Small automation shops and training labs keep asking us for a ready-made cam-driven pick and place unit, and I want one in the catalogue at about 300 a year. It moves a tool 75 mm across and 63.5 mm up and down, with at least the last 15 mm dead straight at both ends, because parts go into nests. It carries 0.8 kg, goes there and back in one second, runs one shift a day indoors and repeats within 0.1 mm. Parts sometimes stick, so the tool must also take a 30 N downward pull. If the mains drop, the tool must not sink onto the work, whatever it carries up to the full load.

Customers already stock 400 W, 220 V servos with a 60 mm frame, so one of those drives the lot: 50 mm pilot, four M5 screws on a 70 mm circle, 14 mm shaft 30 long with a 5 mm key, 1.27 N m rated, 3.8 N m peak. The unit sits on an upright 25 mm h7 column that comes from below and ends under the motor. Our grippers need four M4 threads at 40 x 24 mm and two 4 mm dowels 40 mm apart. Stay within 190 mm wide, 230 mm deep, 300 mm high with the tool up, and 7 kg. Keep fingers and swarf out from the front and from above.

We'd sell it at about €2,900, so parts, motor and our own hours should stay under €1,200. We have the usual job shop: printers, saws, lathes, mills, a grinder, laser, press brake and welding. Outside suppliers do castings, forgings, extrusions, mouldings, wire erosion, gears, springs, heat treatment and coatings.

# The design

## What a one-second cycle asks

I allow 0.4 s for each move and 0.2 s of standing time. One shift of such cycles is about 7 million a year, so the running surfaces must be hard and greasable.

The cases that size the unit are:
- 0.8 kg lifted from a station
- a 30 N pull at a station
- the motor at its 3.8 N m peak against a jam
- an overrun at full speed
- loss of power with the tool down

## One motor, two straight motions

| Layout | At the brief's limits | Result |
|---|---|---|
| Parallel swing arm | A 75 mm half circle lifts only 37.5 mm and drifts 3.1 mm sideways in its last 15 mm | Fails lift and nesting |
| Two disc cams, direct followers | 75 mm of rise in half a turn at a 30° pressure angle needs a cam about 240 mm across | Fails the 190 mm width |
| Slotted arm pushing a roller along a fixed groove, with crossed guides | The cam is 114 mm wide and the tool copies the groove | Chosen |

The groove is an inverted U. Its legs stand 75 mm apart, its crown is 41.5 mm above the shaft and the stations are 22 mm below it. That gives 63.5 mm of lift, with 22 mm straight at each end. The arm swings ±120.4°. The roller's distance from the shaft varies from 37.5 to 43.5 mm, and the arm's slot takes that up.

## Direct drive, and its price

A move of 240.8° in 0.4 s peaks at 240.8 × π/2 ÷ 0.4 = 946°/s. The drive limit is 1,200°/s, so no reduction is needed for speed. A planetary reducer would help with inertia, but the unit is already 208 mm deep and the remaining 22 mm won't hold one.

At a station the tool moves 37.5/sin²120.4° = 50.4 mm per radian. With 1.38 kg on the lift, that is 1.38 × 0.0504² = 35 kg cm², about sixty times the rotor's estimated 0.57. This is the design's main risk, and settling must be tested. Whether the drive allows that ratio must be looked up first; if it doesn't, a reducer must go in and the buyer be asked for the depth.

The jam load is 3.8/0.0375 = 101 N at the roller. It puts about 175 N on the motor's front bearing, little for a 6202. At the crown, 92 N acts 141.5 mm above the carriage. If the tool plate is caught, 75 mm below the carriage, that makes 92 N × 216.5 mm = 20 N m on guide blocks that stand about 100 N m.

## Keeping the tool up without power

A brake would lengthen the motor, and it would hold the tool on the work rather than lift it off. Two extension springs run from the back plate to the lift rail instead. They pull 14.4 N at the crown and 23.0 N at the stations, against about 13.5 N of lift and full load. The apron on the lift weighs 0.2 N of that. Springs with 80 mm free length would leave only 0.6 N at the crown, so they are 78 mm and leave 0.9 N.

The price is that the empty tool must be held down: (23.0 − 5.7) N × 50.4 mm = 0.87 N m, less 0.02 N m from the arm's own weight. The 30 N pull with full load takes (43.5 − 23.0) × 50.4 mm = 1.03 N m, plus the same 0.02 N m. Both are below 1.27 N m. The coils see about 625 MPa: 8 × 12.2 × 9.2/(π × 0.8³), times 1.12 for curvature. The hooks bend at about 1,170 MPa: 32 × 12.2 × 4.5/(π × 0.8³), times 1.07 for curvature.

The springs alone may let a tool that is already on its way down coast to the station. So the servo drive is set to brake the arm at 3.8 N m as soon as the mains drop, on the charge left in its capacitors. From 946°/s, or 16.5 rad/s, with full load that takes ½ × 0.0037 × 16.5² ÷ 3.8 = 0.13 rad, about 8°.

## Two rollers on one pin

The roller in the groove and the one in the slot turn at different rates, so each gets its own needle roller. Both tracks are 16.03 mm wide for 16 mm rollers. At 101 N the slot flank sees about 260 MPa. The pin bends hardest at an undercut 6.4 mm across, which sees about 55 MPa with 100 N on the outer roller. Grease enters through a nipple in the pin's front end and leaves under both rollers.

## Crossed guides

Both guides are standard 15 mm profile rails. On the lift the rail moves and the block stays. The rail then also serves as the bar that joins follower and tool.

The lift block is the flanged type, because its screws then go in from the front. A narrow block would need them from the rear, where the traverse block sits.

## Overrun

Two 24 mm polyurethane pads meet the arm at 122°, 1.6° past the stations. At the drive's limit the arm brings ½ × 0.0037 × 20.9² = 0.8 J. I estimate 2.7 mm of squeeze, to be tested. The groove has room for 3.3 mm and the slot for more, but a motor still pushing at 3.8 N m adds about 0.2 J, so the squeeze must be worked out again with that. Separate stop screws keep the carriage on its rail when the follower is out.

## An apron on the lift

With the tool down, the spring bar hangs below the cover, and it rises again 3.3 mm behind the cover's lower edge. Bare, it could shear a finger there. A smooth 1 mm apron, screwed under the bar, runs in that gap. It is 74 mm high, so at the stations it still reaches 10.5 mm up behind the cover, and at the crown its lower edge is level with the cover's. At a station the cover's side leaves it 39.8 mm from the lift's middle, and it uses 38.

## Pieces for 300 a year

Castings would still need nearly every face and hole machined, so plates and bar win. The cost aim settles the cam: wear plate arrives hard and is milled in our shop, with no hardening or outside wire erosion.

| Pieces | Material | Process and what it asks |
|---|---|---|
| Back, motor, cross and tool plates, column clamp | 6061-T6 | Milled; back, motor and tool plates anodised; rail and block seats run right across |
| Cam plate | Wear steel, 450 HB | Hard-milled; groove cut right through |
| Slotted arm | 42CrMo4 | Milled, slot hardened and ground; wider slot ends for the wheel |
| Follower pin | 16MnCr5 | Turned, case hardened, ground; undercuts at shoulders |
| Arm hub | C45 | Turned, broached, slit |
| Follower holder | C45 | Milled; seat and bore in one set-up |
| Stop brackets | S235 | Milled |
| Spring posts, spring bar, pad bushes | 11SMnPb30 | Turned; seat and flat of the bar milled |
| Roller spacer | Phosphor bronze | Turned |
| Stop pads, plug for the tool hole | TPU | Turned from rod |
| Cover, sensor flag, sensor bracket | DC01 | Laser cut; bracket bent; cover rolled, bent, welded, powder coated |
| Apron | 6061-T6 | Laser cut, bent to 2 mm inside radius, anodised |

Motor, rails, blocks, rollers, springs, sensor and fasteners are bought.

## Leads that never move

Motor and sensor are both fixed, so no cable crosses a joint. The sensor lead passes the back plate through a 12 mm hole, large enough for its 10 mm plug. A vane on the arm darkens the sensor on one side of the crown only, so homing knows which way is up. A gripper's hose is left to the customer.

## Building and servicing it

1. Dowel the cam to the back plate; fit pads, traverse rail, block, cross plate and stops.
2. Add motor plate and motor. Push the hub on to its ledge and tighten its pinch screw through the hole in the motor plate's top edge. Plug the hole.
3. Fit arm, flag, sensor and lift block. Pass the rollers through the slot into the groove.
4. Push the lift rail up through its block into the holder. Add springs, apron, clamp and cover.

The traverse guide is greased through the cover's side window. The follower needs the cover off.

## Check against the brief

| Target | Verdict |
|---|---|
| 75 × 63.5 mm, last 15 mm straight | Met; 22 mm straight at both ends |
| 0.8 kg | Met; 0.46 N m to hold at a station, 0.85 N m empty, against 1.27 N m rated |
| One-second cycle | Speed met, 946 of 1,200°/s at 0.55 N m rms; settling to be tested |
| One shift a day | To be tested, spring hooks first; their fatigue life must also be calculated |
| 0.1 mm repeatability | To be tested; slot play alone gives 0.035 mm of height |
| 30 N pull | Met; 1.05 of 1.27 N m at the worst place |
| No sinking without power | To be tested; 9.5 N upward at the stations, but only 0.9 N at the crown, so friction may stop the tool short of it. The springs' load tolerance must be set to keep that 0.9 N. A tool already on its way down relies on the servo drive's braking; the test must cover full load at full speed |
| Servo, column, gripper | Met; 50 mm pilot, M5 on 70 mm, 14 mm bore with 5 mm keyway; 25 mm clamp bore; M4 at 40 × 24 mm, dowel holes 40 mm apart |
| 190 × 230 × 300 mm | Met; 169 over the cover's lips, 208, 265 |
| 7 kg | Met by estimate; 5.4 kg at first count, 6.0 kg piece by piece |
| Closed at front and top | Top met: the cover reaches back over the whole 12 mm back plate, and a plug closes the 9.5 mm tool hole in the motor plate's top edge, which would let swarf down to the hub. Front still missed for fingers in one place: the apron covers the spring bar, but at a station the spring toward the unit's middle slants out to 50 mm from the lift's middle at the cover's edge, 12 mm past the apron. A finger can push it aside and reach in. That can't be left to the customer's machine guard: the springs must move inward, clear of the follower, until the apron hides them, and their pull must be worked out again |
| €1,200 | Not costed; quotes and our own hours must still be added up; direct drive, standard guides and the hard-milled cam serve it |

## Still open: the spring beside the apron

The model that follows doesn't have the springs moved inward yet. That change must be in before release.

design.py (build123d, millimetres) builds the pieces and their assembly, and ends with product, the parts list, where each made piece names the folder of its shop programs. Its other words: bodies: what moves as one, the first standing still; joins: how the copies of a body hold; joints: a tree, each at 0 in the pose drawn; loops: pins that close a linkage; followers: pushed along until they touch; springs: their two ends; cables: drawn only; order: each copy with the way it comes from, and how far; show: about six seconds of the product at work; stands: false if it is held, hung or bolted down; mounted: what a wall, door or bench holds; pushed: stays until it is moved on; yearly: how many are made in a year; spec: the ratings, loads, sizes and flows of such a product; drives: what moves each axis; tools: tool points with their payload. Part 1 of 2:

FILE: design.py
"""Cam-driven pick and place unit, 75 x 63.5 mm stroke, with a 400 W servo motor.

x runs along the motor shaft from the back plate's front face, y along the traverse, z up.
Plates are drawn face on: X across, Y up from the motor shaft, Z through their thickness.
"""

from math import atan2, cos, degrees, hypot, radians, sin, sqrt, tan

from build123d import *


# Screws by thread size
PITCH = {3: 0.5, 4: 0.7, 5: 0.8, 6: 1.0, 8: 1.25}
TAP_DRILL = {3: 2.5, 4: 3.3, 5: 4.2, 6: 5.0, 8: 6.8}
CLEAR = {3: 3.4, 4: 4.5, 5: 5.5, 6: 6.6, 8: 9.0}
HEAD = {3: 5.5, 4: 7.0, 5: 8.5, 6: 10.0, 8: 13.0}
KEY = {3: 2.5, 4: 3, 5: 4, 6: 5, 8: 6}
CBORE = {4: (7.5, 4.5), 5: (9.5, 5.5), 6: (11, 6.5)}  # diameter, depth
DRILL_POINT = 140
EDGE = 0.3  # broken edges, mouths of tapped and reamed holes
LEAD_IN = 0.5  # mouths of bores, ends of shafts
SEAT_DEPTH = 1.5
SEAT_ROOM = 0.3  # on the free side of a seat; the guide's reference side is pressed to the datum side while its screws are tightened
BLOCK_DATUM_H = 4  # shoulder for the reference side of an HG15 block
FORK_PLAY = 0.05  # of the lift rail in the follower holder and the spring bar
PRESS = 0.02  # holes that grip a dowel are reamed so much under size
DOWEL_SEAT = 9  # length of a short dowel in the back plate

# Path of the roller, and so of the tool
SHAFT_HEIGHT = 195  # above the lower edge of the raised tool plate
STROKE = 75
CROWN, LEG = 41.5, 22  # above and below the shaft
BLEND_R = 60  # eases the legs into the crown
RUN_OUT = 5.5  # groove beyond the working stroke, for the pads to give in
LEG_X = STROKE / 2
BLEND_X = BLEND_R - LEG_X
CROWN_R = (BLEND_R**2 - BLEND_X**2 - CROWN**2) / (2 * (BLEND_R - CROWN))
BLEND_ANGLE = degrees(atan2(CROWN - CROWN_R, BLEND_X))
SWING = 90 + degrees(atan2(LEG, LEG_X))
STOP_ANGLE = 122  # the arm meets its pads
ROLLER_D, ROLLER_BORE, ROLLER_W = 16, 7, 7.8  # track roller RSTO5
TRACK_W = ROLLER_D + 0.03

# Guides: rail HGR15, blocks HGH15CA and HGW15CC
RAIL_W, RAIL_PITCH, RAIL_CBORE = 15, 60, (7.5, 5.3)
RAIL_FLANK = [(7.5, 0), (7.5, 4), (4.8, 6.6), (4.8, 8.4), (7.5, 11.1), (7.5, 12.3), (4.8, 15)]
BLOCK_W, BLOCK_L, BLOCK_GAP, GUIDE_PLAY = 34, 39.4, 4.3, 0.05
CAP_L, WIPER_T, TRAVERSE_CAP_TOP, LIFT_CAP_TOP = 8, 1.5, 25.5, 23.8
WIPER_SCREWS, GREASE_AT = [(-11.5, 12.5), (11.5, 12.5)], 20
SIDE_PORT_D, SIDE_PORT_DEPTH = 2.5, 2
SMALL_SCREW_L, END_THREAD, SHIELD_SCREW_L = 12, 4, 16
BALL_D, BALLS = 2.8, 14
BALL_ROWS = [(s * x, y) for s in (1, -1) for x, y in ((7.16, 14.66), (7.16, 8.74), (12.5, 16.5), (12.5, 8))]  # loaded and return rows
TRAVERSE_H, TRAVERSE_HOLES, TRAVERSE_THREAD = 28, (26, 26), 5
LIFT_H, LIFT_W, LIFT_FLANGE, LIFT_HOLES = 24, 47, 6, (38, 30)  # M4 screws pass through the flange's M5 threads, drawn as plain holes
RAIL_Y = -100
LIFT_RAIL_L, LIFT_RAIL_FOOT = 226, -194
END_HOLES = (8, 23)  # from each end of the lift rail

# Back plate
BACK_W = 154
BACK_T, BACK_TOP, BACK_BOTTOM, BACK_R = 12, 66, -117, 30
HUB_BORE = 35
DOWELS = [(0, 26), (0, -42)]  # through cam and back plate into the motor plate
TRAVERSE_SCREWS = [(k * RAIL_PITCH, RAIL_Y) for k in (-1, 0, 1)]
COVER_SCREWS_Y = (27, -52)
COVER_THREAD, COVER_DRILL = 9, 12  # depths

# Cam plate
CAM_W, CAM_T, CAM_TOP, CAM_BOTTOM, CAM_R, CAM_FOOT_R = 114, 12, 60, -52, 20, 5
CAM_SCREWS = [(-42, 45), (42, 45), (48, -42), (-48, -42)]

# Servo motor, 60 mm frame
MOTOR_W, MOTOR_PCD, PILOT_D, PILOT_H = 60, 70, 50, 3
SHAFT_D, SHAFT_L, SHAFT_SHOULDER = 14, 30, 4
KEY_W, KEY_L, KEY_SEAT, KEYWAY_TOP = 5, 20, 3, 9.3  # DIN 6885
EAR_T, HOUSING_END, PLATE_END, SHIELD_END, CAP_END, CAP_D = 3, 79, 82.5, 90, 103, 53
MOTOR_FLAT = 19.5
STATOR_D, STATOR_BORE, STATOR_AT, STATOR_L, ROTOR_D = 54, 37, 21, 42, 36  # a high-inertia rotor
COIL_R, COIL_DEPTH = 22, 5
FRONT_BEARING, REAR_BEARING = (15, 21.4, 35, 11), (10, 16.4, 30, 9)  # 6202 and 6200 as two plain rings each
FRONT_WALL, REAR_BEARING_AT, DISC_AT, ENCODER_AT = 6, 73, 92, 95
SHIELD_SCREW = (-17, 26.5)
POWER_OUTLET, ENCODER_OUTLET = (34, 6, 86.25), (10, -25.5, 95)
MOTOR_HOLE = MOTOR_PCD / 2 * cos(radians(45))
MOTOR_SCREWS = [(a * MOTOR_HOLE, b * MOTOR_HOLE) for a, b in ((1, 1), (-1, 1), (-1, -1), (1, -1))]

# Motor plate
MOUNT_H, MOUNT_T, MOUNT_CORNER, ACCESS_D = 100, 17, 1, 9.5
ACCESS_PLUG_L, ACCESS_RIM_D, ACCESS_RIM_T = 8, 11.5, 1.5  # keeps swarf off the hub; the rim clears the back plate
MOUNT_W, MOUNT_BORE, PILOT_DEPTH, MOUNT_DOWEL_DEPTH = 80, 42, 4, 9
MOUNT_SCREWS = [(33, 38), (-33, 38), (-33, -38), (33, -38)]

# Hub, arm and flag
HUB_D, HUB_L, HUB_PCD, HUB_THREAD, HUB_DRILL = 32, 39, 24, 9, 12
HUB_SEAT_L, HUB_LEDGE_D, HUB_MOUTH = SHAFT_L - SHAFT_SHOULDER, 11, 1  # the ledge stops on the shaft's end; the mouth clears the shaft's step
PINCH_X, PINCH_Z, PINCH_SEAT, PINCH_CBORE = 11.3, 7, 5, 9
SLIT_W, COLLAR_L, SAW_D, SAW_AT = 1.5, 14, 32, (20.5, 6.5)
ARM_T, ARM_W, ARM_BOSS_R, ARM_BORE, SLOT_FROM, SLOT_TO = 8, 28, 17, 12, 35, 49
SLOT_END_D = 16.5  # the wheel runs out in the ends; the flanks between them carry the roller to the end of the cam's run-out
ARM_SCREWS = [(HUB_PCD / 2 * cos(radians(a)), HUB_PCD / 2 * sin(radians(a))) for a in (45, 135, 225, 315)]
ARM_DOWELS = [(0, HUB_PCD / 2), (0, -HUB_PCD / 2)]
FLAG_T, FLAG_REACH, FLAG_SPAN, FLAG_R = 1, 35, 135, 3  # the vane darkens the sensor on one whole side of the crown

# Stop pads, 90 Shore A: the hard limits, for an arm that overruns its soft limits
PAD_D, PAD_L, PAD_ALONG, BUSH_D, BUSH_RIM_D, BUSH_RIM_T = 24, 10, 44, 9, 13, 3
PAD_OFF = (ARM_W + PAD_D) / 2
PAD_X = PAD_ALONG * sin(radians(STOP_ANGLE)) + PAD_OFF * cos(radians(STOP_ANGLE))
PAD_Y = PAD_ALONG * cos(radians(STOP_ANGLE)) - PAD_OFF * sin(radians(STOP_ANGLE))
PADS = [(PAD_X, PAD_Y), (-PAD_X, PAD_Y)]

# Follower
HOLDER_W, HOLDER_T, HOLDER_L, HOLDER_LIP, HOLDER_FOOT_R = 22, 12, 37, 4.5, 2
PIN_THREAD, PIN_SEAT_D, PIN_SEAT_L, PIN_TAIL_L, PIN_PLAY = 8, 10, 11, 25, 0.01
PIN_RELIEF_D, PIN_RELIEF_W, UNDERCUT_R, UNDERCUT = 6.2, 2, 0.5, 0.3
PIN_COLLAR_D, PIN_COLLAR_L, PIN_FLATS, PIN_FLATS_L, PIN_L = 15, 14, 13, 7, 35
DUCT_D, DUCT_OUTLET_D, NIPPLE_THREAD, NIPPLE_L, NIPPLE_TAP, NIPPLE_DRILL = 2.5, 1.5, 4, 4, 6, 32  # lithium grease, to the needles and on into slot and track
SPACER_D, SPACER_BORE, SPACER_T, END_FLOAT = 13, 7.1, 2, 0.05
CLIP_BORE, CLIP_D, CLIP_T, CLIP_GROOVE_W = 6, 12, 0.7, 0.8  # DIN 6799
PIN_WASHER = (8.4, 16, 1.6)  # ISO 7089
THRUST_WASHER = (ROLLER_BORE + 0.05, 13, 1)  # DIN 988
SLOT_ROLLER_AT = PIN_COLLAR_L + END_FLOAT
SPACER_AT = SLOT_ROLLER_AT + ROLLER_W + END_FLOAT
CAM_ROLLER_AT = SPACER_AT + SPACER_T + END_FLOAT
THRUST_AT = CAM_ROLLER_AT + ROLLER_W + END_FLOAT
CLIP_AT = THRUST_AT + THRUST_WASHER[2]
DUCT_OUTLETS = [z + ROLLER_W / 2 for z in (SLOT_ROLLER_AT, CAM_ROLLER_AT)]
DUCT_L = PIN_TAIL_L + DUCT_OUTLETS[1] + DUCT_OUTLET_D
RAIL_HEAD = LIFT_RAIL_FOOT + LIFT_RAIL_L - CROWN
HOLDER_SCREWS = [(0, RAIL_HEAD - e) for e in END_HOLES]

# Two lift springs pull 14.4 N at the crown and 23.0 N at the stations, against 13.5 N of slide and rated load: without torque the tool
# rises off the work and rests near the crown. Their slant holds the cam roller on one flank at the stations
SPRING_WIRE, SPRING_D, SPRING_COILS, SPRING_FREE = 0.8, 10, 80, 78  # 0.067 N/mm, wound with 1.3 N; 625 MPa at full stretch
SPRING_HOOK_R, SPRING_HOOK_L = 4.1, (SPRING_FREE - (SPRING_COILS + 1) * SPRING_WIRE) / 2
POST_X, POST_Y, POST_AF, POST_THREAD, POST_STUD_L, POST_RELIEF_D, POST_RELIEF_W = 62, 50, 10, 6, 10, 4.5, 2
POSTS = [(POST_X, POST_Y), (-POST_X, POST_Y)]
PEG_D, PEG_L, PEG_TIP, NECK_D, NECK_W = 7, 12, 3.5, 4, 3  # the grooved ends of posts and bar, which take the hooks
BAR_D, BAR_REACH, BAR_FLAT = 10, 25, 1  # the flat underneath seats the apron
BAR_Y = LIFT_RAIL_FOOT + (LIFT_RAIL_L - RAIL_PITCH) / 2  # at a hole of the lift rail
SPRING_FOOT = BAR_Y - NECK_D / 2
SPRING_FITTED = hypot(POST_X - BAR_REACH, POST_Y - SPRING_FOOT) + NECK_D / 2
SPRING_SLANT = degrees(atan2(POST_X - BAR_REACH, POST_Y - SPRING_FOOT))

# Apron: keeps fingers off the spring bar, and reaches up behind the cover even with the tool down
APRON_W, APRON_H, APRON_T, APRON_R, APRON_FOOT, APRON_GAP = 76, 74, 1, 2, 10, 1.1  # the gap is to the springs
APRON_Y = BAR_Y - BAR_D / 2 + BAR_FLAT - APRON_T
APRON_SCREWS = (12, -12)

# Cross plate and tool plate
CROSS_H, CROSS_WEB = 38, 12.5
CROSS_T = CROSS_WEB + 2 * BLOCK_DATUM_H
CROSS_W = 52
TOOL_W, TOOL_H, TOOL_T, TOOL_Y, TOOL_R = 56, 40, 10, -175, 1
TOOL_HOLES = [(20, 12), (-20, 12), (-20, -12), (20, -12)]  # M4 for the gripper
TOOL_DOWELS = [(20, 0), (-20, 0)]
TOOL_SCREWS = [(0, LIFT_RAIL_FOOT + e - TOOL_Y) for e in END_HOLES]

# Stop brackets
STOP_L, STOP_H, STOP_T, STOP_R = 39, 30, 8, 2
STOP_GAP, STOP_GAP_L, STOP_GAP_R = 16, 27, 3
STOP_SCREWS = [(33, 9), (33, -9)]
STOP_SCREW_L, STOP_CLEARANCE = 12, 0.1
STOP_LEG = (STOP_H + STOP_GAP) / 4
STOP_X = (BACK_W - STOP_T) / 2
STOP_POCKET_W, STOP_POCKET_DEPTH = 8, 4
STOP_THREAD, STOP_DRILL, STOP_DOWEL_DEPTH = 10, 13, 8
STOP_FIXINGS = [(s * STOP_X, RAIL_Y + STOP_LEG) for s in (1, -1)]
STOP_DOWELS = [(s * STOP_X, RAIL_Y - STOP_LEG) for s in (1, -1)]

# Column clamp
CLAMP_Y, CLAMP_H, CLAMP_L, CLAMP_FLANGE_W, CLAMP_FLANGE_T, CLAMP_W = -82, 58, 50, 80, 10, 44
COLUMN_D, COLUMN_AT = 25, 26
CLAMP_SLIT = 2
CLAMP_PINCH_AT, CLAMP_PINCH_PITCH, CLAMP_PINCH_MOUTH = 43, 35, 7.5
CLAMP_X, CLAMP_ROW, CLAMP_CSK_D = 31, 18, 13.5
CLAMP_BOLTS = [(s * CLAMP_X, -CLAMP_ROW) for s in (1, -1)]
CLAMP_SUNK = [(s * CLAMP_X, CLAMP_ROW) for s in (1, -1)]
CLAMP_DOWELS = [(s * CLAMP_X, 0) for s in (1, -1)]

# Cover
COVER_T, COVER_D, COVER_TOP, COVER_BOTTOM, COVER_R = 1.2, 88, 70, -116, 32
COVER_PLAY = 0.3  # a side, for the coat and the weld's pull
COVER_W = BACK_W + 2 * (COVER_PLAY + COVER_T)
WINDOW_D, WINDOW_TOP, WINDOW_R = 61.5, -60, 3
LIP_FROM, LIP_TO, LIP_OUT, LIP_R, LIP_RELIEF = 5, 60, 6, 1.2, 1.5
NOTCH_TOP, NOTCH_BOTTOM, NOTCH_DEPTH = 16, -40, 3
COVER_SLOT = 4
COVER_SEAM_R = 0.7  # the front seam is dressed round, as far as the sheet allows

# Home sensor, its bracket and lead
SENSOR_W, SENSOR_L, SENSOR_T, SENSOR_GAP, SENSOR_TOP, SENSOR_PITCH, SENSOR_HOLE_AT = 13.4, 16, 6, 6, -30, 8, 12.5
BRACKET_T, BRACKET_R = 1.5, 1.5
BRACKET_Y, BRACKET_H, BRACKET_FOOT, BRACKET_REACH, BRACKET_ARM_W, BRACKET_TOP = -64, 12, 25, 31, 17, -37
BRACKET_SCREWS = [(13, BRACKET_Y), (22, BRACKET_Y)]
BRACKET_SLOT = 1.5
SENSOR_LEAD, LEAD_X, LEAD_Y, LEAD_BEND = 2.7, 60, -66, 10
GROMMET_AT, GROMMET_D, GROMMET_GRIP, GROMMET_RIM = (-LEAD_X, LEAD_Y), 12, 0.3, 1.5  # the hole passes the sensor's plug
SENSOR_PLUG_D, SENSOR_PLUG_L = 10, 32  # M8, three poles

# Motor leads, cable clips and earth screw
POWER_LEAD, ENCODER_LEAD, MOTOR_LEAD_BEND = 6, 5, 19
POLE_PITCH, PLUG_L, PLUG_NOSE, PLUG_WALL = 4.14, 23.7, 9, 0.76  # Mini-Universal MATE-N-LOK
PLUG_Y = -18
POWER_POLES, ENCODER_POLES = 2, 3  # in a row
CLIP_REACH, CLIP_WALL, CLIP_W = 8, 0.8, 7
SENSOR_CLIP, MOTOR_CLIP = (-26, LEAD_Y - CLIP_REACH), (-LEAD_X, 1)
EARTH_AT, EARTH_WASHER = (-LEAD_X, 40), (4.3, 8, 1)

# Places along the shaft
X_MOTOR = BACK_T + MOUNT_T
X_HUB = X_MOTOR - SHAFT_SHOULDER
X_ARM = X_HUB - HUB_L
X_FLAG = X_ARM - ARM_T
X_SENSOR = X_FLAG - FLAG_T / 2
X_CROSS = SEAT_DEPTH - TRAVERSE_H + BLOCK_DATUM_H
X_LIFT = SEAT_DEPTH - TRAVERSE_H - CROSS_WEB - LIFT_H
X_HOLDER = X_LIFT + RAIL_W + HOLDER_T
X_TOOL = X_LIFT + SEAT_DEPTH
X_SPRING = X_LIFT + SEAT_DEPTH - BAR_D / 2
X_APRON = X_SPRING - SPRING_D / 2 - APRON_GAP - APRON_T

UP = (Align.CENTER, Align.CENTER, Align.MIN)
DOWN = (Align.CENTER, Align.CENTER, Align.MAX)


def corners(w, h):
    return [(w / 2, h / 2), (-w / 2, h / 2), (-w / 2, -h / 2), (w / 2, -h / 2)]


def on_clamp(points):
    return [(x, y + CLAMP_Y) for x, y in points]


def turned(points):
    """A solid of revolution about Z from (radius, height) corners."""
    with BuildPart() as part:
        with BuildSketch(Plane.XZ):
            Polygon(*points, align=None)
        revolve(axis=Axis.Z)
    return part.part


def through(d, t, top=EDGE, bottom=EDGE):
    """A hole from Z = 0 to t with chamfered mouths."""
    r = d / 2
    low = [(r + bottom, 0), (r, bottom)] if bottom else [(r, 0)]
    high = [(r, t - top), (r + top, t)] if top else [(r, t)]
    return turned([(0, 0), *low, *high, (0, t)])


def blind(d, depth, drill_d, drill_depth):
    """A tapped or reamed hole from Z = 0 downward, with the drilled hole below it."""
    r, core = d / 2, drill_d / 2
    point = core / tan(radians(DRILL_POINT / 2))
    return turned([(0, 0), (r + EDGE, 0), (r, -EDGE), (r, -depth), (core, -depth), (core, -drill_depth), (0, -drill_depth - point)])


def channel(width, length, datum_h=SEAT_DEPTH):
    """The seat of a rail or block: sunk below Z = 0, along X, with chamfered lips. The datum shoulder is on the side of -Y."""
    datum, free, lip = -width / 2, width / 2 + SEAT_ROOM, SEAT_DEPTH - datum_h
    with BuildPart() as part:
        with BuildSketch(Plane.YZ):
            Polygon((datum - EDGE, 0), (datum, -EDGE), (datum, -datum_h), (free, -datum_h), (free, lip - EDGE), (free + EDGE, lip),
                    *([(width, lip), (width, 0)] if lip else []), align=None)
        extrude(amount=length / 2, both=True)
    return part.part


def arch(width, top, bottom, radius, foot_radius=0):
    with BuildSketch() as sketch:
        with Locations((0, (top + bottom) / 2)):
            Rectangle(width, top - bottom)
        fillet(sketch.vertices().group_by(Axis.Y)[-1], radius)
        if foot_radius:
            fillet(sketch.vertices().group_by(Axis.Y)[0], foot_radius)
    return sketch.sketch


def rim(part, end):
    """The outer edges of the lowest (0) or highest (-1) faces."""
    return [e for f in part.faces().filter_by(Plane.XY).group_by(Axis.Z)[end] for e in f.outer_wire().edges()]


# ---------------------------------------------------------------- frame

BACK_TAPPED = {
    3: [*BRACKET_SCREWS, SENSOR_CLIP, MOTOR_CLIP],
    4: [EARTH_AT],
    5: CAM_SCREWS + PADS + MOUNT_SCREWS,
    6: on_clamp(CLAMP_SUNK) + POSTS,
}
BACK_GROOVE_TAPPED = {4: TRAVERSE_SCREWS, 8: on_clamp(CLAMP_BOLTS)}
BACK_REAMED = {5 - PRESS: DOWELS + on_clamp(CLAMP_DOWELS), 3 - PRESS: STOP_DOWELS}


def make_back_plate():
    with BuildPart() as part:
        extrude(arch(BACK_W, BACK_TOP, BACK_BOTTOM, BACK_R), BACK_T)
        chamfer(rim(part, 0) + rim(part, -1), EDGE)
        with Locations((0, RAIL_Y, BACK_T)):
            add(channel(RAIL_W, BACK_W), mode=Mode.SUBTRACT)
        add(through(HUB_BORE, BACK_T, LEAD_IN, LEAD_IN), mode=Mode.SUBTRACT)
        for d, points in [*BACK_TAPPED.items(), *BACK_REAMED.items(), (GROMMET_D, [GROMMET_AT])]:
            with Locations(points):
                add(through(d, BACK_T), mode=Mode.SUBTRACT)
        for d, points in BACK_GROOVE_TAPPED.items():
            with Locations(points):
                add(through(d, BACK_T - SEAT_DEPTH), mode=Mode.SUBTRACT)
        with Locations(STOP_FIXINGS):
            Hole(CLEAR[4] / 2)
        with BuildSketch():
            with Locations([(s * BACK_W / 2, RAIL_Y + STOP_LEG) for s in (1, -1)]):
                SlotCenterToCenter(STOP_T, STOP_POCKET_W)
        extrude(amount=STOP_POCKET_DEPTH, mode=Mode.SUBTRACT)
        with Locations([Pos(s * BACK_W / 2, y, BACK_T / 2) * Rot(Y=s * 90) for s in (1, -1) for y in COVER_SCREWS_Y]):
            add(blind(4, COVER_THREAD, TAP_DRILL[4], COVER_DRILL), mode=Mode.SUBTRACT)
    return part.part


def groove_line():
    """The inverted U: two legs, two blends and the crown."""
    blend_end = (BLEND_R * cos(radians(BLEND_ANGLE)) - BLEND_X, BLEND_R * sin(radians(BLEND_ANGLE)))
    with BuildLine() as path:
        Line((LEG_X, -LEG - RUN_OUT), (LEG_X, 0))
        CenterArc((-BLEND_X, 0), BLEND_R, 0, BLEND_ANGLE)
        ThreePointArc(blend_end, (0, CROWN), (-blend_end[0], blend_end[1]))
        CenterArc((BLEND_X, 0), BLEND_R, 180 - BLEND_ANGLE, BLEND_ANGLE)
        Line((-LEG_X, 0), (-LEG_X, -LEG - RUN_OUT))
    return path.wire()


def groove(width):
    with BuildSketch() as sketch:
        SlotArc(groove_line(), width)
    return sketch.sketch


def make_cam_plate():
    with BuildPart() as part:
        extrude(arch(CAM_W, CAM_TOP, CAM_BOTTOM, CAM_R, CAM_FOOT_R), CAM_T)
        extrude(groove(TRACK_W), CAM_T, dir=(0, 0, 1), mode=Mode.SUBTRACT)
        chamfer(part.edges().group_by(Axis.Z)[-1], LEAD_IN)
        add(through(HUB_BORE, CAM_T, LEAD_IN, 0), mode=Mode.SUBTRACT)
        with Locations(DOWELS):
            add(through(5, CAM_T), mode=Mode.SUBTRACT)
        with Locations(Plane.XY.offset(CAM_T)):
            with Locations(CAM_SCREWS):
                CounterBoreHole(CLEAR[5] / 2, CBORE[5][0] / 2, CBORE[5][1])
            with Locations(PADS):
                Hole(CLEAR[5] / 2)
    return part.part


def mount_outline():
    with BuildSketch() as sketch:
        Rectangle(MOUNT_W, MOUNT_H)
        chamfer(sketch.vertices(), MOUNT_CORNER)
    return sketch.sketch


def make_motor_plate():
    with BuildPart() as part:
        extrude(mount_outline(), MOUNT_T)
        chamfer(rim(part, 0) + rim(part, -1), EDGE)
        add(through(MOUNT_BORE, MOUNT_T, 0, LEAD_IN), mode=Mode.SUBTRACT)
        with Locations((0, 0, MOUNT_T - PILOT_DEPTH)):
            add(through(PILOT_D, PILOT_DEPTH, LEAD_IN, 0), mode=Mode.SUBTRACT)  # H7 seat of a 60 mm servo flange
        with Locations(MOTOR_SCREWS):
            add(through(5, MOUNT_T, EDGE, 0), mode=Mode.SUBTRACT)
        with Locations([(x, y, MOUNT_T) for x, y in MOUNT_SCREWS]):
            CounterBoreHole(CLEAR[5] / 2, CBORE[5][0] / 2, CBORE[5][1])
        with Locations([Pos(x, y) * Rot(X=180) for x, y in DOWELS]):
            add(blind(5, MOUNT_DOWEL_DEPTH, 4.8, MOUNT_DOWEL_DEPTH + 1), mode=Mode.SUBTRACT)
        with Locations(Pos(PINCH_X, MOUNT_H / 2, X_HUB - PINCH_Z - BACK_T) * Rot(X=-90)):  # way to the hub's pinch screw
            Cylinder(ACCESS_D / 2, MOUNT_H / 2, align=DOWN, mode=Mode.SUBTRACT)
    return part.part


def make_access_plug():
    r, rim_r = (ACCESS_D + GROMMET_GRIP) / 2, ACCESS_RIM_D / 2
    return turned([
        (0, -ACCESS_PLUG_L), (r - LEAD_IN, -ACCESS_PLUG_L), (r, LEAD_IN - ACCESS_PLUG_L), (r, 0),
        (rim_r, 0), (rim_r, ACCESS_RIM_T), (0, ACCESS_RIM_T)])


def make_column_clamp():
    with BuildPart() as part:
        Box(CLAMP_FLANGE_W, CLAMP_H, CLAMP_FLANGE_T, align=UP)
        Box(CLAMP_W, CLAMP_H, CLAMP_L, align=UP)
        chamfer(rim(part, 0) + rim(part, -1), EDGE)
        with Locations(Pos(0, -CLAMP_H / 2, COLUMN_AT) * Rot(X=-90)):  # takes a 25 h7 column from below
            add(through(COLUMN_D, CLAMP_H, 0, 2 * LEAD_IN), mode=Mode.SUBTRACT)
        with Locations((0, 0, COLUMN_AT)):
            Box(CLAMP_SLIT, CLAMP_H, CLAMP_L, align=UP, mode=Mode.SUBTRACT)
        for y in (CLAMP_PINCH_PITCH / 2, -CLAMP_PINCH_PITCH / 2):
            with Locations(Pos(CLAMP_W / 2, y, CLAMP_PINCH_AT) * Rot(Y=90)):
                CounterBoreHole(CLEAR[6] / 2, CBORE[6][0] / 2, CBORE[6][1], CLAMP_W / 2)
            with Locations(Pos(-CLAMP_W / 2, y, CLAMP_PINCH_AT) * Rot(Y=-90)):
                CounterSinkHole(6 / 2, CLAMP_PINCH_MOUTH / 2, CLAMP_W / 2, 90)
        with Locations(Plane.XY.offset(CLAMP_FLANGE_T)):
            with Locations(CLAMP_BOLTS):
                Hole(CLEAR[8] / 2)
            with Locations(CLAMP_SUNK):
                CounterSinkHole(CLEAR[6] / 2, CLAMP_CSK_D / 2, counter_sink_angle=90)
        with Locations(CLAMP_DOWELS):
            add(through(5, CLAMP_FLANGE_T, 0, EDGE), mode=Mode.SUBTRACT)
    return part.part


def stop_outline():
    with BuildSketch() as sketch:
        Rectangle(STOP_L, STOP_H, align=(Align.MIN, Align.CENTER))
        fillet(sketch.vertices().group_by(Axis.X)[-1], STOP_R)
        RectangleRounded(2 * STOP_GAP_L, STOP_GAP, STOP_GAP_R, mode=Mode.SUBTRACT)
    return sketch.sketch


def make_stop_bracket():
    with BuildPart() as part:
        extrude(stop_outline(), STOP_T)
        chamfer(rim(part, 0) + rim(part, -1), EDGE)
        with Locations(STOP_SCREWS):
            add(through(6, STOP_T), mode=Mode.SUBTRACT)
        with Locations(Pos(0, STOP_LEG, STOP_T / 2) * Rot(Y=-90)):
            add(blind(4, STOP_THREAD, TAP_DRILL[4], STOP_DRILL), mode=Mode.SUBTRACT)
        with Locations(Pos(0, -STOP_LEG, STOP_T / 2) * Rot(Y=-90)):
            add(blind(3, STOP_DOWEL_DEPTH, 2.8, STOP_DOWEL_DEPTH + 1), mode=Mode.SUBTRACT)
    return part.part


def make_stop_pad():
    return turned([(BUSH_D / 2, 0), (PAD_D / 2, 0), (PAD_D / 2, PAD_L - LEAD_IN), (PAD_D / 2 - LEAD_IN, PAD_L), (BUSH_D / 2, PAD_L)])


def make_pad_bush():
    with BuildPart() as part:
        Cylinder(BUSH_D / 2, PAD_L, align=UP)
        chamfer(rim(part, 0), LEAD_IN)
        with Locations((0, 0, PAD_L)):
            Cylinder(BUSH_RIM_D / 2, BUSH_RIM_T, align=UP)
        Hole(CLEAR[5] / 2)
    return part.part


def peg():
    """The grooved end that takes a spring's hook; the groove is at Z = 0."""
    r, root = PEG_D / 2, PEG_TIP - PEG_L
    with BuildPart() as part:
        with BuildSketch(Plane.XZ):
            Polygon((0, root), (r, root), (r, PEG_TIP - LEAD_IN), (r - LEAD_IN, PEG_TIP), (0, PEG_TIP), align=None)
            with Locations((r, 0)):
                Rectangle(PEG_D - NECK_D, NECK_W, mode=Mode.SUBTRACT)
        revolve(axis=Axis.Z)
    return part.part


def make_spring_post():
    stud, core = POST_THREAD / 2, POST_RELIEF_D / 2
    with BuildPart() as part:
        extrude(hexagon(POST_AF), -X_SPRING + PEG_TIP - PEG_L)
        add(turned([(0, -POST_STUD_L), (core, -POST_STUD_L), (stud, stud - core - POST_STUD_L), (stud, -POST_RELIEF_W), (core, -POST_RELIEF_W), (core, 0), (0, 0)]))
        with Locations((0, 0, -X_SPRING)):
            add(peg())
    return part.part


# ---------------------------------------------------------------- arm


def make_arm_hub():
    with BuildPart() as part:
        Cylinder(HUB_D / 2, HUB_L, align=UP)
        chamfer(part.edges().filter_by(GeomType.CIRCLE), LEAD_IN)
        add(through(HUB_LEDGE_D, HUB_L, LEAD_IN, 0), mode=Mode.SUBTRACT)
        add(through(SHAFT_D, HUB_SEAT_L, 0, HUB_MOUTH), mode=Mode.SUBTRACT)  # H7 on the shaft of a 60 mm servo
        Box(KEYWAY_TOP, KEY_W, HUB_L, align=(Align.MIN, Align.CENTER, Align.MIN), mode=Mode.SUBTRACT)
        with Locations([(x, y, HUB_L) for x, y in ARM_SCREWS]):
            add(blind(4, HUB_THREAD, TAP_DRILL[4], HUB_DRILL), mode=Mode.SUBTRACT)
        with Locations([(x, y, HUB_L) for x, y in ARM_DOWELS]):
            add(blind(4, HUB_THREAD, 3.8, HUB_THREAD + 1), mode=Mode.SUBTRACT)
        with Locations((0, 0, COLLAR_L)):  # cross cut that frees the jaws
            Box(HUB_D, HUB_D, SLIT_W, align=(Align.MAX, Align.CENTER, Align.MIN), mode=Mode.SUBTRACT)
        with BuildSketch(Plane.XZ):  # slit between the jaws, with the saw's run-out
            with Locations((-SAW_AT[0], SAW_AT[1] - SAW_D / 2)):
                SlotCenterToCenter(SAW_D, SAW_D, rotation=90)
        extrude(amount=SLIT_W / 2, both=True, mode=Mode.SUBTRACT)
        with Locations(Pos(-PINCH_X, 0, PINCH_Z) * Rot(X=-90)):
            Cylinder(5 / 2, HUB_D, mode=Mode.SUBTRACT)
            Cylinder(CLEAR[5] / 2, HUB_D, align=UP, mode=Mode.SUBTRACT)
            with Locations((0, 0, PINCH_SEAT)):
                Cylinder(PINCH_CBORE / 2, HUB_D, align=UP, mode=Mode.SUBTRACT)
    return part.part


def arm_outline():
    with BuildSketch() as sketch:
        Circle(ARM_BOSS_R)
        with Locations((0, SLOT_TO / 2)):
            SlotCenterToCenter(SLOT_TO, ARM_W, rotation=90)
        fillet([v for v in sketch.vertices() if 0 < v.Y < ARM_BOSS_R], ARM_BOSS_R)
    return sketch.sketch


def arm_slot(width):
    with BuildSketch() as sketch:
        with Locations((0, (SLOT_FROM + SLOT_TO) / 2)):
            SlotCenterToCenter(SLOT_TO - SLOT_FROM, width, rotation=90)
        with Locations((0, SLOT_FROM), (0, SLOT_TO)):
            Circle(SLOT_END_D / 2)
    return sketch.sketch


def make_slotted_arm():
    with BuildPart() as part:
        extrude(arm_outline(), ARM_T)
        extrude(arm_slot(TRACK_W), ARM_T, mode=Mode.SUBTRACT)
        chamfer(part.edges().group_by(Axis.Z)[-1], LEAD_IN)
        add(through(ARM_BORE, ARM_T, LEAD_IN, 0), mode=Mode.SUBTRACT)
        with Locations(ARM_SCREWS):
            Hole(CLEAR[4] / 2)
        with Locations(ARM_DOWELS):
            add(through(4, ARM_T), mode=Mode.SUBTRACT)
    return part.part


def flag_outline():
    with BuildSketch() as sketch:
        with BuildLine():
            vane = CenterArc((0, 0), FLAG_REACH, -90, FLAG_SPAN)
            Polyline(vane @ 1, (0, 0), vane @ 0)
        make_face()
        fillet([v for v in sketch.vertices() if hypot(v.X, v.Y) > ARM_BOSS_R], FLAG_T)
        Circle(ARM_BOSS_R)
        fillet([v for v in sketch.vertices() if abs(hypot(v.X, v.Y) - ARM_BOSS_R) < 0.01], FLAG_R)
        Circle(ARM_BORE / 2, mode=Mode.SUBTRACT)
        with Locations(ARM_SCREWS):
            Circle(CLEAR[4] / 2, mode=Mode.SUBTRACT)
    return sketch.sketch


def make_sensor_flag():
    with BuildPart() as part:
        extrude(flag_outline(), FLAG_T)
    return part.part


# ---------------------------------------------------------------- carriage and lift


def make_cross_plate():
    with BuildPart() as part:
        Box(CROSS_W, CROSS_H, CROSS_T, align=UP)
        chamfer(rim(part, 0) + rim(part, -1), EDGE)
        add(channel(BLOCK_W, CROSS_W, BLOCK_DATUM_H), rotation=(0, 180, 0), mode=Mode.SUBTRACT)
        with Locations((0, 0, CROSS_T)):
            add(channel(LIFT_W, CROSS_H, BLOCK_DATUM_H), rotation=(0, 0, -90), mode=Mode.SUBTRACT)
        with Locations([(x, y, CROSS_T - BLOCK_DATUM_H) for x, y in corners(*TRAVERSE_HOLES)]):
            CounterBoreHole(CLEAR[4] / 2, CBORE[4][0] / 2, CBORE[4][1])
        with Locations(corners(*LIFT_HOLES)):
            Hole(4 / 2)
    return part.part


def holder_outline():
    with BuildSketch() as sketch:
        Circle(HOLDER_W / 2)
        Rectangle(HOLDER_W, HOLDER_L, align=(Align.CENTER, Align.MAX))
        fillet(sketch.vertices().group_by(Axis.Y)[0], HOLDER_FOOT_R)
    return sketch.sketch


def make_follower_holder():
    with BuildPart() as part:
        extrude(holder_outline(), HOLDER_T + HOLDER_LIP)
        chamfer(rim(part, 0), EDGE)
        with BuildSketch(Plane.XY.offset(HOLDER_T)):
            Rectangle(RAIL_W + FORK_PLAY, 2 * HOLDER_L)
            with Locations((0, RAIL_HEAD)):
                Rectangle(HOLDER_W, HOLDER_W, align=(Align.CENTER, Align.MIN))
        extrude(amount=HOLDER_LIP, mode=Mode.SUBTRACT)
        chamfer(part.edges().filter_by(Axis.Y).group_by(Axis.Z)[-1].filter_by(lambda e: abs(e.center().X) < HOLDER_W / 2 - 1), LEAD_IN)
        add(through(PIN_SEAT_D, HOLDER_T, EDGE, LEAD_IN), mode=Mode.SUBTRACT)
        with Locations(HOLDER_SCREWS):
            add(through(4, HOLDER_T, EDGE, 0), mode=Mode.SUBTRACT)
    return part.part


def make_follower_pin():
    race, seat, tail = (ROLLER_BORE - PIN_PLAY) / 2, (PIN_SEAT_D - PIN_PLAY) / 2, PIN_THREAD / 2
    with BuildPart() as part:
        with BuildSketch(Plane.XZ):
            Polygon(
                (0, -PIN_TAIL_L), (PIN_RELIEF_D / 2, -PIN_TAIL_L), (tail, -PIN_TAIL_L + tail - PIN_RELIEF_D / 2), (tail, -PIN_SEAT_L - PIN_RELIEF_W),
                (PIN_RELIEF_D / 2, -PIN_SEAT_L - PIN_RELIEF_W), (PIN_RELIEF_D / 2, -PIN_SEAT_L),
                (seat - LEAD_IN, -PIN_SEAT_L), (seat, -PIN_SEAT_L + LEAD_IN), (seat, 0),
                (PIN_COLLAR_D / 2 - EDGE, 0), (PIN_COLLAR_D / 2, EDGE), (PIN_COLLAR_D / 2, PIN_COLLAR_L - EDGE), (PIN_COLLAR_D / 2 - EDGE, PIN_COLLAR_L),
                (race, PIN_COLLAR_L), (race, CLIP_AT), (CLIP_BORE / 2, CLIP_AT), (CLIP_BORE / 2, CLIP_AT + CLIP_GROOVE_W), (race, CLIP_AT + CLIP_GROOVE_W),
                (race, PIN_L - EDGE), (race - EDGE, PIN_L), (0, PIN_L), align=None)
            with Locations((seat - UNDERCUT + 2 * UNDERCUT_R, -UNDERCUT_R), (race - UNDERCUT + 2 * UNDERCUT_R, PIN_COLLAR_L + UNDERCUT_R)):  # reliefs for the grinding wheel
                SlotCenterToCenter(2 * UNDERCUT_R, 2 * UNDERCUT_R, mode=Mode.SUBTRACT)
        revolve(axis=Axis.Z)
        with Locations([(s * (PIN_FLATS + PIN_COLLAR_D) / 2, 0) for s in (1, -1)]):  # spanner flats
            Box(PIN_COLLAR_D, PIN_COLLAR_D, PIN_FLATS_L, align=UP, mode=Mode.SUBTRACT)
        with Locations(Pos(Z=-PIN_TAIL_L) * Rot(X=180)):  # the nipple's thread and the stepped grease duct
            add(blind(NIPPLE_THREAD, NIPPLE_TAP, TAP_DRILL[NIPPLE_THREAD], NIPPLE_DRILL), mode=Mode.SUBTRACT)
            add(blind(NIPPLE_THREAD, NIPPLE_TAP, DUCT_D, DUCT_L), mode=Mode.SUBTRACT)
        with Locations([Pos(Z=z) * Rot(Y=90) for z in DUCT_OUTLETS]):
            Cylinder(DUCT_OUTLET_D / 2, ROLLER_BORE, align=UP, mode=Mode.SUBTRACT)
    return part.part


def ring(bore, outside, width):
    with BuildPart() as part:
        Cylinder(outside / 2, width, align=UP)
        Hole(bore / 2)
    return part.part


def make_roller_spacer():
    return ring(SPACER_BORE, SPACER_D, SPACER_T)


def make_spring_bar():
    with BuildPart() as part:
        Cylinder(BAR_D / 2, 2 * (BAR_REACH + PEG_TIP - PEG_L))
        with Locations(Pos(Z=BAR_REACH), Rot(X=180) * Pos(Z=BAR_REACH)):
            add(peg())
        with Locations(Pos(X=BAR_D / 2 - SEAT_DEPTH) * Rot(Y=90)):  # seat on the lift rail
            Box(RAIL_W + FORK_PLAY, BAR_D, SEAT_DEPTH, align=UP, mode=Mode.SUBTRACT)
            CounterSinkHole(4 / 2, 4 / 2 + EDGE, counter_sink_angle=90)
        with Locations((0, BAR_FLAT - BAR_D / 2, 0)):  # flat for the apron's foot
            Box(BAR_D, BAR_D, 2 * BAR_REACH, align=(Align.CENTER, Align.MAX, Align.CENTER), mode=Mode.SUBTRACT)
        with Locations([Pos(0, BAR_FLAT - BAR_D / 2, z) * Rot(X=90) for z in APRON_SCREWS]):
            add(blind(3, 6, TAP_DRILL[3], 7), mode=Mode.SUBTRACT)
    return part.part


def make_tool_plate():
    with BuildPart() as part:
        with BuildSketch():
            RectangleRounded(TOOL_W, TOOL_H, TOOL_R)
        extrude(amount=TOOL_T)
        chamfer(rim(part, 0) + rim(part, -1), EDGE)
        add(channel(RAIL_W, TOOL_H), rotation=(0, 180, 90), mode=Mode.SUBTRACT)
        with Locations(TOOL_HOLES + TOOL_DOWELS):
            add(through(4, TOOL_T), mode=Mode.SUBTRACT)
        with Locations([(x, y, SEAT_DEPTH) for x, y in TOOL_SCREWS]):
            add(through(4, TOOL_T - SEAT_DEPTH), mode=Mode.SUBTRACT)
    return part.part


# ---------------------------------------------------------------- sheet metal

LIP_Y = WINDOW_TOP - LIP_R  # upper face of the lip


def cover_side():
    """A side wall below its shoulder: X up, Y from the rear edge forward."""
    top = COVER_TOP - COVER_R
    with BuildSketch() as sketch:
        Polygon(
            (top, 0), (top, COVER_D), (COVER_BOTTOM, COVER_D), (COVER_BOTTOM, WINDOW_D), (WINDOW_TOP + LIP_RELIEF, WINDOW_D),
            (WINDOW_TOP + LIP_RELIEF, LIP_TO), (WINDOW_TOP, LIP_TO), (WINDOW_TOP, 0),
            (NOTCH_BOTTOM, 0), (NOTCH_BOTTOM + NOTCH_DEPTH, NOTCH_DEPTH), (NOTCH_TOP - NOTCH_DEPTH, NOTCH_DEPTH), (NOTCH_TOP, 0), align=None)
        fillet([v for v in sketch.vertices() if abs(v.X - WINDOW_TOP) + abs(v.Y) < 0.01], WINDOW_R)
        fillet([v for v in sketch.vertices() if abs(v.X - COVER_BOTTOM) + abs(v.Y - WINDOW_D) < 0.01], COVER_T)
        with Locations((COVER_SCREWS_Y[0], (BACK_T + COVER_SLOT) / 2)):
            SlotCenterToCenter(COVER_SLOT, CLEAR[4], rotation=90, mode=Mode.SUBTRACT)
        with Locations((COVER_SCREWS_Y[1], BACK_T / 2)):
            Circle(CLEAR[4] / 2, mode=Mode.SUBTRACT)
    return sketch.sketch


def angle_section(long, short, t, r):
    """A bent strip: the outer corner at the origin, legs along X and Y."""
    with BuildSketch() as sketch:
        Polygon((0, 0), (long, 0), (long, t), (t, t), (t, short), (0, short), align=None)
        fillet([v for v in sketch.vertices() if hypot(v.X, v.Y) < 0.01], r + t)
        fillet([v for v in sketch.vertices() if hypot(v.X - t, v.Y - t) < 0.01], r)
    return sketch.sketch


def make_apron():
    """Y up from the foot's lower face, Z from the apron's front to the rear."""
    with BuildPart() as part:
        with BuildSketch(Plane.YZ):
            add(angle_section(APRON_H, APRON_FOOT, APRON_T, APRON_R))
        extrude(amount=APRON_W / 2, both=True)
        with Locations([Pos(x, 0, X_SPRING - X_APRON) * Rot(X=90) for x in APRON_SCREWS]):
            Hole(CLEAR[3] / 2)
    return part.part


def make_cover_wrap():
    inside = COVER_W / 2 - COVER_T
    with BuildPart() as part:
        with BuildSketch():
            add(arch(COVER_W, COVER_TOP, COVER_BOTTOM, COVER_R))
            add(arch(2 * inside, COVER_TOP - COVER_T, COVER_BOTTOM, COVER_R - COVER_T), mode=Mode.SUBTRACT)
            split(bisect_by=Plane.ZX.offset(COVER_TOP - COVER_R))
            split(bisect_by=Plane.YZ)
        extrude(amount=COVER_D)
        extrude(Plane.YZ.offset(inside) * cover_side(), COVER_T, dir=(1, 0, 0))
        lip = angle_section(LIP_OUT + COVER_T, LIP_R + COVER_T + LIP_RELIEF / 2, COVER_T, LIP_R)
        extrude(Pos(inside, LIP_Y - COVER_T, LIP_FROM) * lip, LIP_TO - LIP_FROM, dir=(0, 0, 1))
        mirror(about=Plane.YZ)
        inner = Pos(Z=COVER_D) * face_outline()
        fillet([e for e in rim(part, -1) if inner.distance_to(e) > COVER_T / 2], COVER_SEAM_R)
    return part.part


def face_outline():
    return arch(COVER_W - 2 * COVER_T, COVER_TOP - COVER_T, COVER_BOTTOM, COVER_R - COVER_T)


def make_cover_face():
    with BuildPart() as part:
        extrude(face_outline(), COVER_T)
    return part.part


SENSOR_HOLES = [(SENSOR_TOP - SENSOR_HOLE_AT, -X_SENSOR + s * SENSOR_PITCH / 2) for s in (1, -1)]  # height, from the back plate


def make_sensor_bracket():
    with BuildPart() as part:
        with BuildSketch(Plane.XZ.offset(-BRACKET_Y)):
            with Locations((SENSOR_T / 2, 0)):
                add(angle_section(BRACKET_FOOT, BRACKET_REACH, BRACKET_T, BRACKET_R))
        extrude(amount=BRACKET_H / 2, both=True)
        with BuildSketch(Plane.YZ.offset(SENSOR_T / 2)):
            with Locations((BRACKET_Y, BRACKET_REACH)):
                Rectangle(BRACKET_TOP - BRACKET_Y, BRACKET_ARM_W, align=(Align.MIN, Align.MAX))
            fillet(vertices().group_by(Axis.X)[-1], BRACKET_R)
            with Locations(SENSOR_HOLES):
                Circle(CLEAR[3] / 2, mode=Mode.SUBTRACT)
        extrude(amount=BRACKET_T)
        with BuildSketch():
            with Locations(BRACKET_SCREWS):
                SlotCenterToCenter(BRACKET_SLOT, CLEAR[3])
        extrude(amount=BRACKET_T, mode=Mode.SUBTRACT)
    return part.part


# ---------------------------------------------------------------- bought: guides
# Rails and blocks run along Z; Y rises from the rail's base.

ENDS = [Pos(Z=BLOCK_L / 2), Rot(Y=180) * Pos(Z=BLOCK_L / 2)]
END_FIXINGS = [*WIPER_SCREWS, (0, GREASE_AT)]


def rail_section(play=0):
    with BuildSketch() as sketch:
        Polygon(*RAIL_FLANK, *[(-x, y) for x, y in reversed(RAIL_FLANK)], align=None)
        fillet([v for v in sketch.vertices() if abs(v.X) < RAIL_W / 3 and v.Y < RAIL_W], 1.5)
        chamfer(sketch.vertices().group_by(Axis.Y)[0], LEAD_IN)
        if play:
            offset(amount=play, kind=Kind.INTERSECTION)
    return sketch.sketch


def rail(length, holes):
    with BuildPart() as part:
        extrude(rail_section(), length / 2, both=True)
        with Locations([Pos(0, RAIL_W, z) * Rot(X=-90) for z in holes]):
            CounterBoreHole(CLEAR[4] / 2, RAIL_CBORE[0] / 2, RAIL_CBORE[1])
    return part.part


def make_traverse_rail():
    return rail(BACK_W, [x for x, _ in TRAVERSE_SCREWS])


def make_lift_rail():
    return rail(LIFT_RAIL_L, [s * z for s in (1, -1) for z in (RAIL_PITCH / 2, *(LIFT_RAIL_L / 2 - e for e in END_HOLES))])


def block_body(flank):
    with BuildPart() as part:
        with BuildSketch():
            Polygon(*flank, *[(-x, y) for x, y in reversed(flank)], align=None)
            add(rail_section(GUIDE_PLAY), mode=Mode.SUBTRACT)
            with Locations(BALL_ROWS):
                Circle(BALL_D / 2 + GUIDE_PLAY / 2, mode=Mode.SUBTRACT)
        extrude(amount=BLOCK_L / 2, both=True)
        with Locations([end * Pos(*p) for end in ENDS for p in END_FIXINGS]):
            Hole(2 / 2, END_THREAD)
    return part.part


def make_traverse_block():
    w = BLOCK_W / 2
    with BuildPart() as part:
        add(block_body([(w - 1, BLOCK_GAP), (w, BLOCK_GAP + 1), (w, TRAVERSE_H - LEAD_IN), (w - LEAD_IN, TRAVERSE_H)]))
        with Locations([Pos(x, TRAVERSE_H, z) * Rot(X=-90) for x, z in corners(*TRAVERSE_HOLES)]):
            Hole(4 / 2, TRAVERSE_THREAD)
    return part.part


def make_lift_block():
    w, seat = BLOCK_W / 2, LIFT_H - LIFT_FLANGE
    with BuildPart() as part:
        add(block_body([(w - 1, BLOCK_GAP), (w, BLOCK_GAP + 1), (w, seat - 3), (LIFT_W / 2, seat), (LIFT_W / 2, LIFT_H - LEAD_IN), (LIFT_W / 2 - LEAD_IN, LIFT_H)]))
        with Locations([Pos(x, 0, z) * Rot(X=90) for x, z in corners(*LIFT_HOLES)]):
            CounterBoreHole(CLEAR[4] / 2, CBORE[4][0] / 2, seat)
    return part.part


def end_plate(top, inset, thickness):
    with BuildPart() as part:
        with BuildSketch():
            with Locations((0, (BLOCK_GAP + top) / 2)):
                RectangleRounded(BLOCK_W - 2 * inset, top - BLOCK_GAP - inset, 1)
            add(rail_section(GUIDE_PLAY), mode=Mode.SUBTRACT)
        extrude(amount=thickness)
        with Locations(END_FIXINGS):
            Hole(2.2 / 2)
    return part.part


def end_cap(top):
    with BuildPart() as part:
        add(end_plate(top, 0.2, CAP_L))
        with Locations([Pos(s * BLOCK_W / 2, GREASE_AT, CAP_L / 2) * Rot(Y=s * 90) for s in (1, -1)]):  # blind side ports for grease
            Hole(SIDE_PORT_D / 2, SIDE_PORT_DEPTH)
    return part.part


def wiper(top):
    return end_plate(top, 0.9, WIPER_T)


def make_ball_row():
    """Balls in their track; the turns in the end caps are left out"""
    step = BLOCK_L / BALLS - 0.1
    neck = sqrt(BALL_D**2 - step**2) / 2
    with BuildPart() as part:
        with BuildSketch(Plane.XZ):
            with BuildLine():
                for k in range(BALLS):
                    z = (k - BALLS / 2) * step
                    ThreePointArc((neck, z), (BALL_D / 2, z + step / 2), (neck, z + step))
                end = BALLS * step / 2
                Polyline((neck, end), (0, end), (0, -end), (neck, -end))
            make_face()
        revolve(axis=Axis.Z)
    return part.part

def pan_screw(length):
    """Cross-recessed M2 pan head screw."""
    with BuildPart() as part:
        Cylinder(2, 1.6, align=UP)
        fillet(rim(part, -1), 0.8)
        Cylinder(2 / 2, length, align=DOWN)
        with Locations(Pos(Z=1.6), Pos(Z=1.6) * Rot(Z=90)):
            Box(2, 0.5, 0.8, align=DOWN, mode=Mode.SUBTRACT)
    return part.part


def make_grease_nipple():
    with BuildPart() as part:
        add(turned([(0, -SMALL_SCREW_L), (1, -SMALL_SCREW_L), (1, 0), (1.4, 0), (1.4, 3), (2, 3.6), (2, 4.4), (1.2, 5.3), (0, 5.3)]))
        with BuildSketch():
            RegularPolygon(2.5, 6, major_radius=False)
        extrude(amount=2)
    return part.part


# ---------------------------------------------------------------- bought: servo motor
# Z runs from the mounting face to the rear.


def motor_section(inset=0):
    with BuildSketch() as sketch:
        Rectangle(MOTOR_W - 2 * inset, MOTOR_W - 2 * inset)
        with Locations(corners(MOTOR_W, MOTOR_W)):
            notch = MOTOR_W - 2 * MOTOR_FLAT + 2 * inset
            RectangleRounded(notch, notch, MOTOR_HOLE - MOTOR_FLAT, mode=Mode.SUBTRACT)
        fillet([v for v in sketch.vertices() if max(abs(v.X), abs(v.Y)) > MOTOR_W / 2 - inset - 0.01], 1.5)
    return sketch.sketch


def shield_screws():
    return [Rot(Z=a) * Pos(*SHIELD_SCREW, SHIELD_END) for a in (0, 90, 180, 270)]


def make_motor_housing():
    bore, _, outside, width = FRONT_BEARING
    with BuildPart() as part:
        with BuildSketch():
            RectangleRounded(MOTOR_W, MOTOR_W, 3)
        extrude(amount=EAR_T)
        extrude(motor_section(), HOUSING_END)
        chamfer(rim(part, -1), EDGE)
        Cylinder(PILOT_D / 2 - 0.01, PILOT_H, align=DOWN)
        chamfer(rim(part, 0), LEAD_IN)
        with Locations((0, 0, FRONT_WALL)):
            Cylinder(STATOR_D / 2, HOUSING_END, align=UP, mode=Mode.SUBTRACT)
        Cylinder(outside / 2 + 3, width, align=UP)
        Cylinder(outside / 2, width, align=UP, mode=Mode.SUBTRACT)
        Cylinder(outside / 2 - 3, 1, align=DOWN, mode=Mode.SUBTRACT)
        Hole(bore / 2 + 0.5)
        with Locations(MOTOR_SCREWS):
            Hole(CLEAR[5] / 2)
        with Locations(shield_screws()):
            Hole(2 / 2, SHIELD_SCREW_L + 2)
    return part.part


def shield_tabs():
    """Two tabs that clock the shield on the bearing plate."""
    with BuildPart() as part:
        for angle, along in ((0, MOTOR_FLAT - 4.5), (90, MOTOR_FLAT - 3)):
            with Locations(Rot(Z=angle) * Pos(-MOTOR_W / 2, along, PLATE_END)):
                Box(1.5, 6, 2, align=(Align.MIN, Align.CENTER, Align.MAX))
        add(Pos(Z=PLATE_END) * extrude(motor_section(), -2, mode=Mode.PRIVATE), mode=Mode.INTERSECT)
    return part.part


def make_motor_bearing_plate():
    _, _, outside, width = REAR_BEARING
    with BuildPart() as part:
        extrude(Pos(Z=HOUSING_END) * motor_section(), PLATE_END - HOUSING_END)
        chamfer(rim(part, 0), EDGE)
        add(shield_tabs(), mode=Mode.SUBTRACT)
        with Locations((0, 0, REAR_BEARING_AT)):
            Cylinder(outside / 2 + 3, width, align=UP)
            Cylinder(outside / 2, width, align=UP, mode=Mode.SUBTRACT)
        Hole(outside / 2 - 3)
        with Locations(shield_screws()):
            Hole(2.2 / 2)
    return part.part


def make_motor_shield():
    with BuildPart() as part:
        extrude(Pos(Z=PLATE_END) * motor_section(), SHIELD_END - PLATE_END)
        chamfer(rim(part, -1), LEAD_IN)
        add(shield_tabs())
        with Locations((0, 0, PLATE_END)):
            Cylinder(CAP_D / 2 - 2, SHIELD_END - PLATE_END - 2, align=UP, mode=Mode.SUBTRACT)
        Hole(REAR_BEARING[0] / 2)
        with Locations(shield_screws()):
            Hole(2.2 / 2)
        with Locations(Pos(*POWER_OUTLET) * Rot(Y=90)):  # outlet of the power lead
            Cylinder((SHIELD_END - PLATE_END) / 2, POWER_OUTLET[0] - MOTOR_W / 2 + 1, align=DOWN)
            Hole(3.1, 12)
    return part.part


def make_encoder_cap():
    with BuildPart() as part:
        with Locations((0, 0, SHIELD_END)):
            Cylinder(CAP_D / 2, CAP_END - SHIELD_END, align=UP)
        fillet(rim(part, -1), 1.5)
        with Locations((0, ENCODER_OUTLET[1], SHIELD_END)):  # outlet of the encoder lead
            Box(2 * ENCODER_OUTLET[0], 8, 2 * (ENCODER_OUTLET[2] - SHIELD_END), align=UP)
        with Locations((0, 0, SHIELD_END)):
            Cylinder(CAP_D / 2 - 2, CAP_END - SHIELD_END - 2, align=UP, mode=Mode.SUBTRACT)
        with Locations(Pos(*ENCODER_OUTLET) * Rot(Y=90)):
            Hole(2.6, 8)
    return part.part


def stator_slots():
    with BuildSketch() as sketch:
        with PolarLocations(COIL_R, 12):
            Trapezoid(8.5, COIL_DEPTH, 76, rotation=90)
    return sketch.sketch


def make_motor_stator():
    with BuildPart() as part:
        with BuildSketch(Plane.XY.offset(STATOR_AT)):
            Circle(STATOR_D / 2)
            Circle(STATOR_BORE / 2, mode=Mode.SUBTRACT)
            add(stator_slots(), mode=Mode.SUBTRACT)
        extrude(amount=STATOR_L)
    return part.part


def make_motor_winding():
    with BuildPart() as part:
        for z in (STATOR_AT - 4, STATOR_AT + STATOR_L + 4):
            with BuildSketch(Plane.XZ):
                with Locations((COIL_R + 0.25, z)):
                    RectangleRounded(COIL_DEPTH + 2.5, 8, 1)
            revolve(axis=Axis.Z)
        extrude(Pos(Z=STATOR_AT) * stator_slots(), STATOR_L)
    return part.part


KEY_AT = -SHAFT_L + 2 + KEY_L / 2


def key_shape(width):
    """Lies in the shaft's keyway, along X."""
    with BuildPart() as part:
        with BuildSketch():
            SlotOverall(KEY_L - KEY_W + width, width)
        extrude(amount=KEY_W)
    return part.part


KEY_PLACE = Pos(KEY_SEAT - SHAFT_D / 2, 0, KEY_AT) * Rot(Y=-90)


def make_motor_rotor():
    end, front, rear = SHAFT_D / 2 - 0.01, FRONT_BEARING[0] / 2, REAR_BEARING[0] / 2
    past = REAR_BEARING_AT + REAR_BEARING[3]
    with BuildPart() as part:
        add(turned([
            (0, -SHAFT_L), (end - LEAD_IN, -SHAFT_L), (end, -SHAFT_L + LEAD_IN), (end, -SHAFT_SHOULDER), (front, -SHAFT_SHOULDER),
            (front, FRONT_BEARING[3]), (front + 2, FRONT_BEARING[3]), (front + 2, STATOR_AT), (ROTOR_D / 2, STATOR_AT),
            (ROTOR_D / 2, STATOR_AT + STATOR_L), (rear + 2, STATOR_AT + STATOR_L), (rear + 2, REAR_BEARING_AT), (rear, REAR_BEARING_AT),
            (rear, past), (rear - 1, past), (rear - 1, DISC_AT + 1), (0, DISC_AT + 1)]))
        add(KEY_PLACE * key_shape(KEY_W), mode=Mode.SUBTRACT)
    return part.part


def make_encoder_board():
    with BuildPart() as part:
        with Locations((0, 0, ENCODER_AT)):
            Cylinder(CAP_D / 2 - 5, 1.6, align=UP)
            with Locations((0, 14, 0)):  # reading head
                Box(8, 6, 1.4, align=DOWN)
            with Locations((0, 0, 1.6)):  # interface chip
                Box(10, 10, 1.4, align=UP)
            with PolarLocations(CAP_D / 2 - 7, 3):
                Cylinder(1.5, ENCODER_AT - SHIELD_END, align=DOWN)
    return part.part


# ---------------------------------------------------------------- bought: small parts


def hexagon(across):
    with BuildSketch() as sketch:
        RegularPolygon(across / 2, 6, major_radius=False)
    return sketch.sketch


def screw(d, length, head, key, key_depth):
    tip = min(0.12 * d, 0.6)
    with BuildPart() as part:
        add(turned([(0, -length), (d / 2 - tip, -length), (d / 2, -length + tip), *head, (0, head[-1][1])]))
        extrude(Pos(Z=head[-1][1]) * hexagon(key), -key_depth, mode=Mode.SUBTRACT)
    return part.part


def cap_screw(d, length):
    r = HEAD[d] / 2
    return screw(d, length, [(d / 2, 0), (r, 0), (r, 0.9 * d), (0.9 * r, d)], KEY[d], 0.55 * d)


def sunk_screw(d, length):
    return screw(d, length, [(d / 2, -0.62 * d), (1.12 * d, 0)], KEY[d - 1], 0.44 * d)


def set_screw(d, length):
    return screw(d, length, [(d / 2, 0)], d / 2, 0.6 * d)
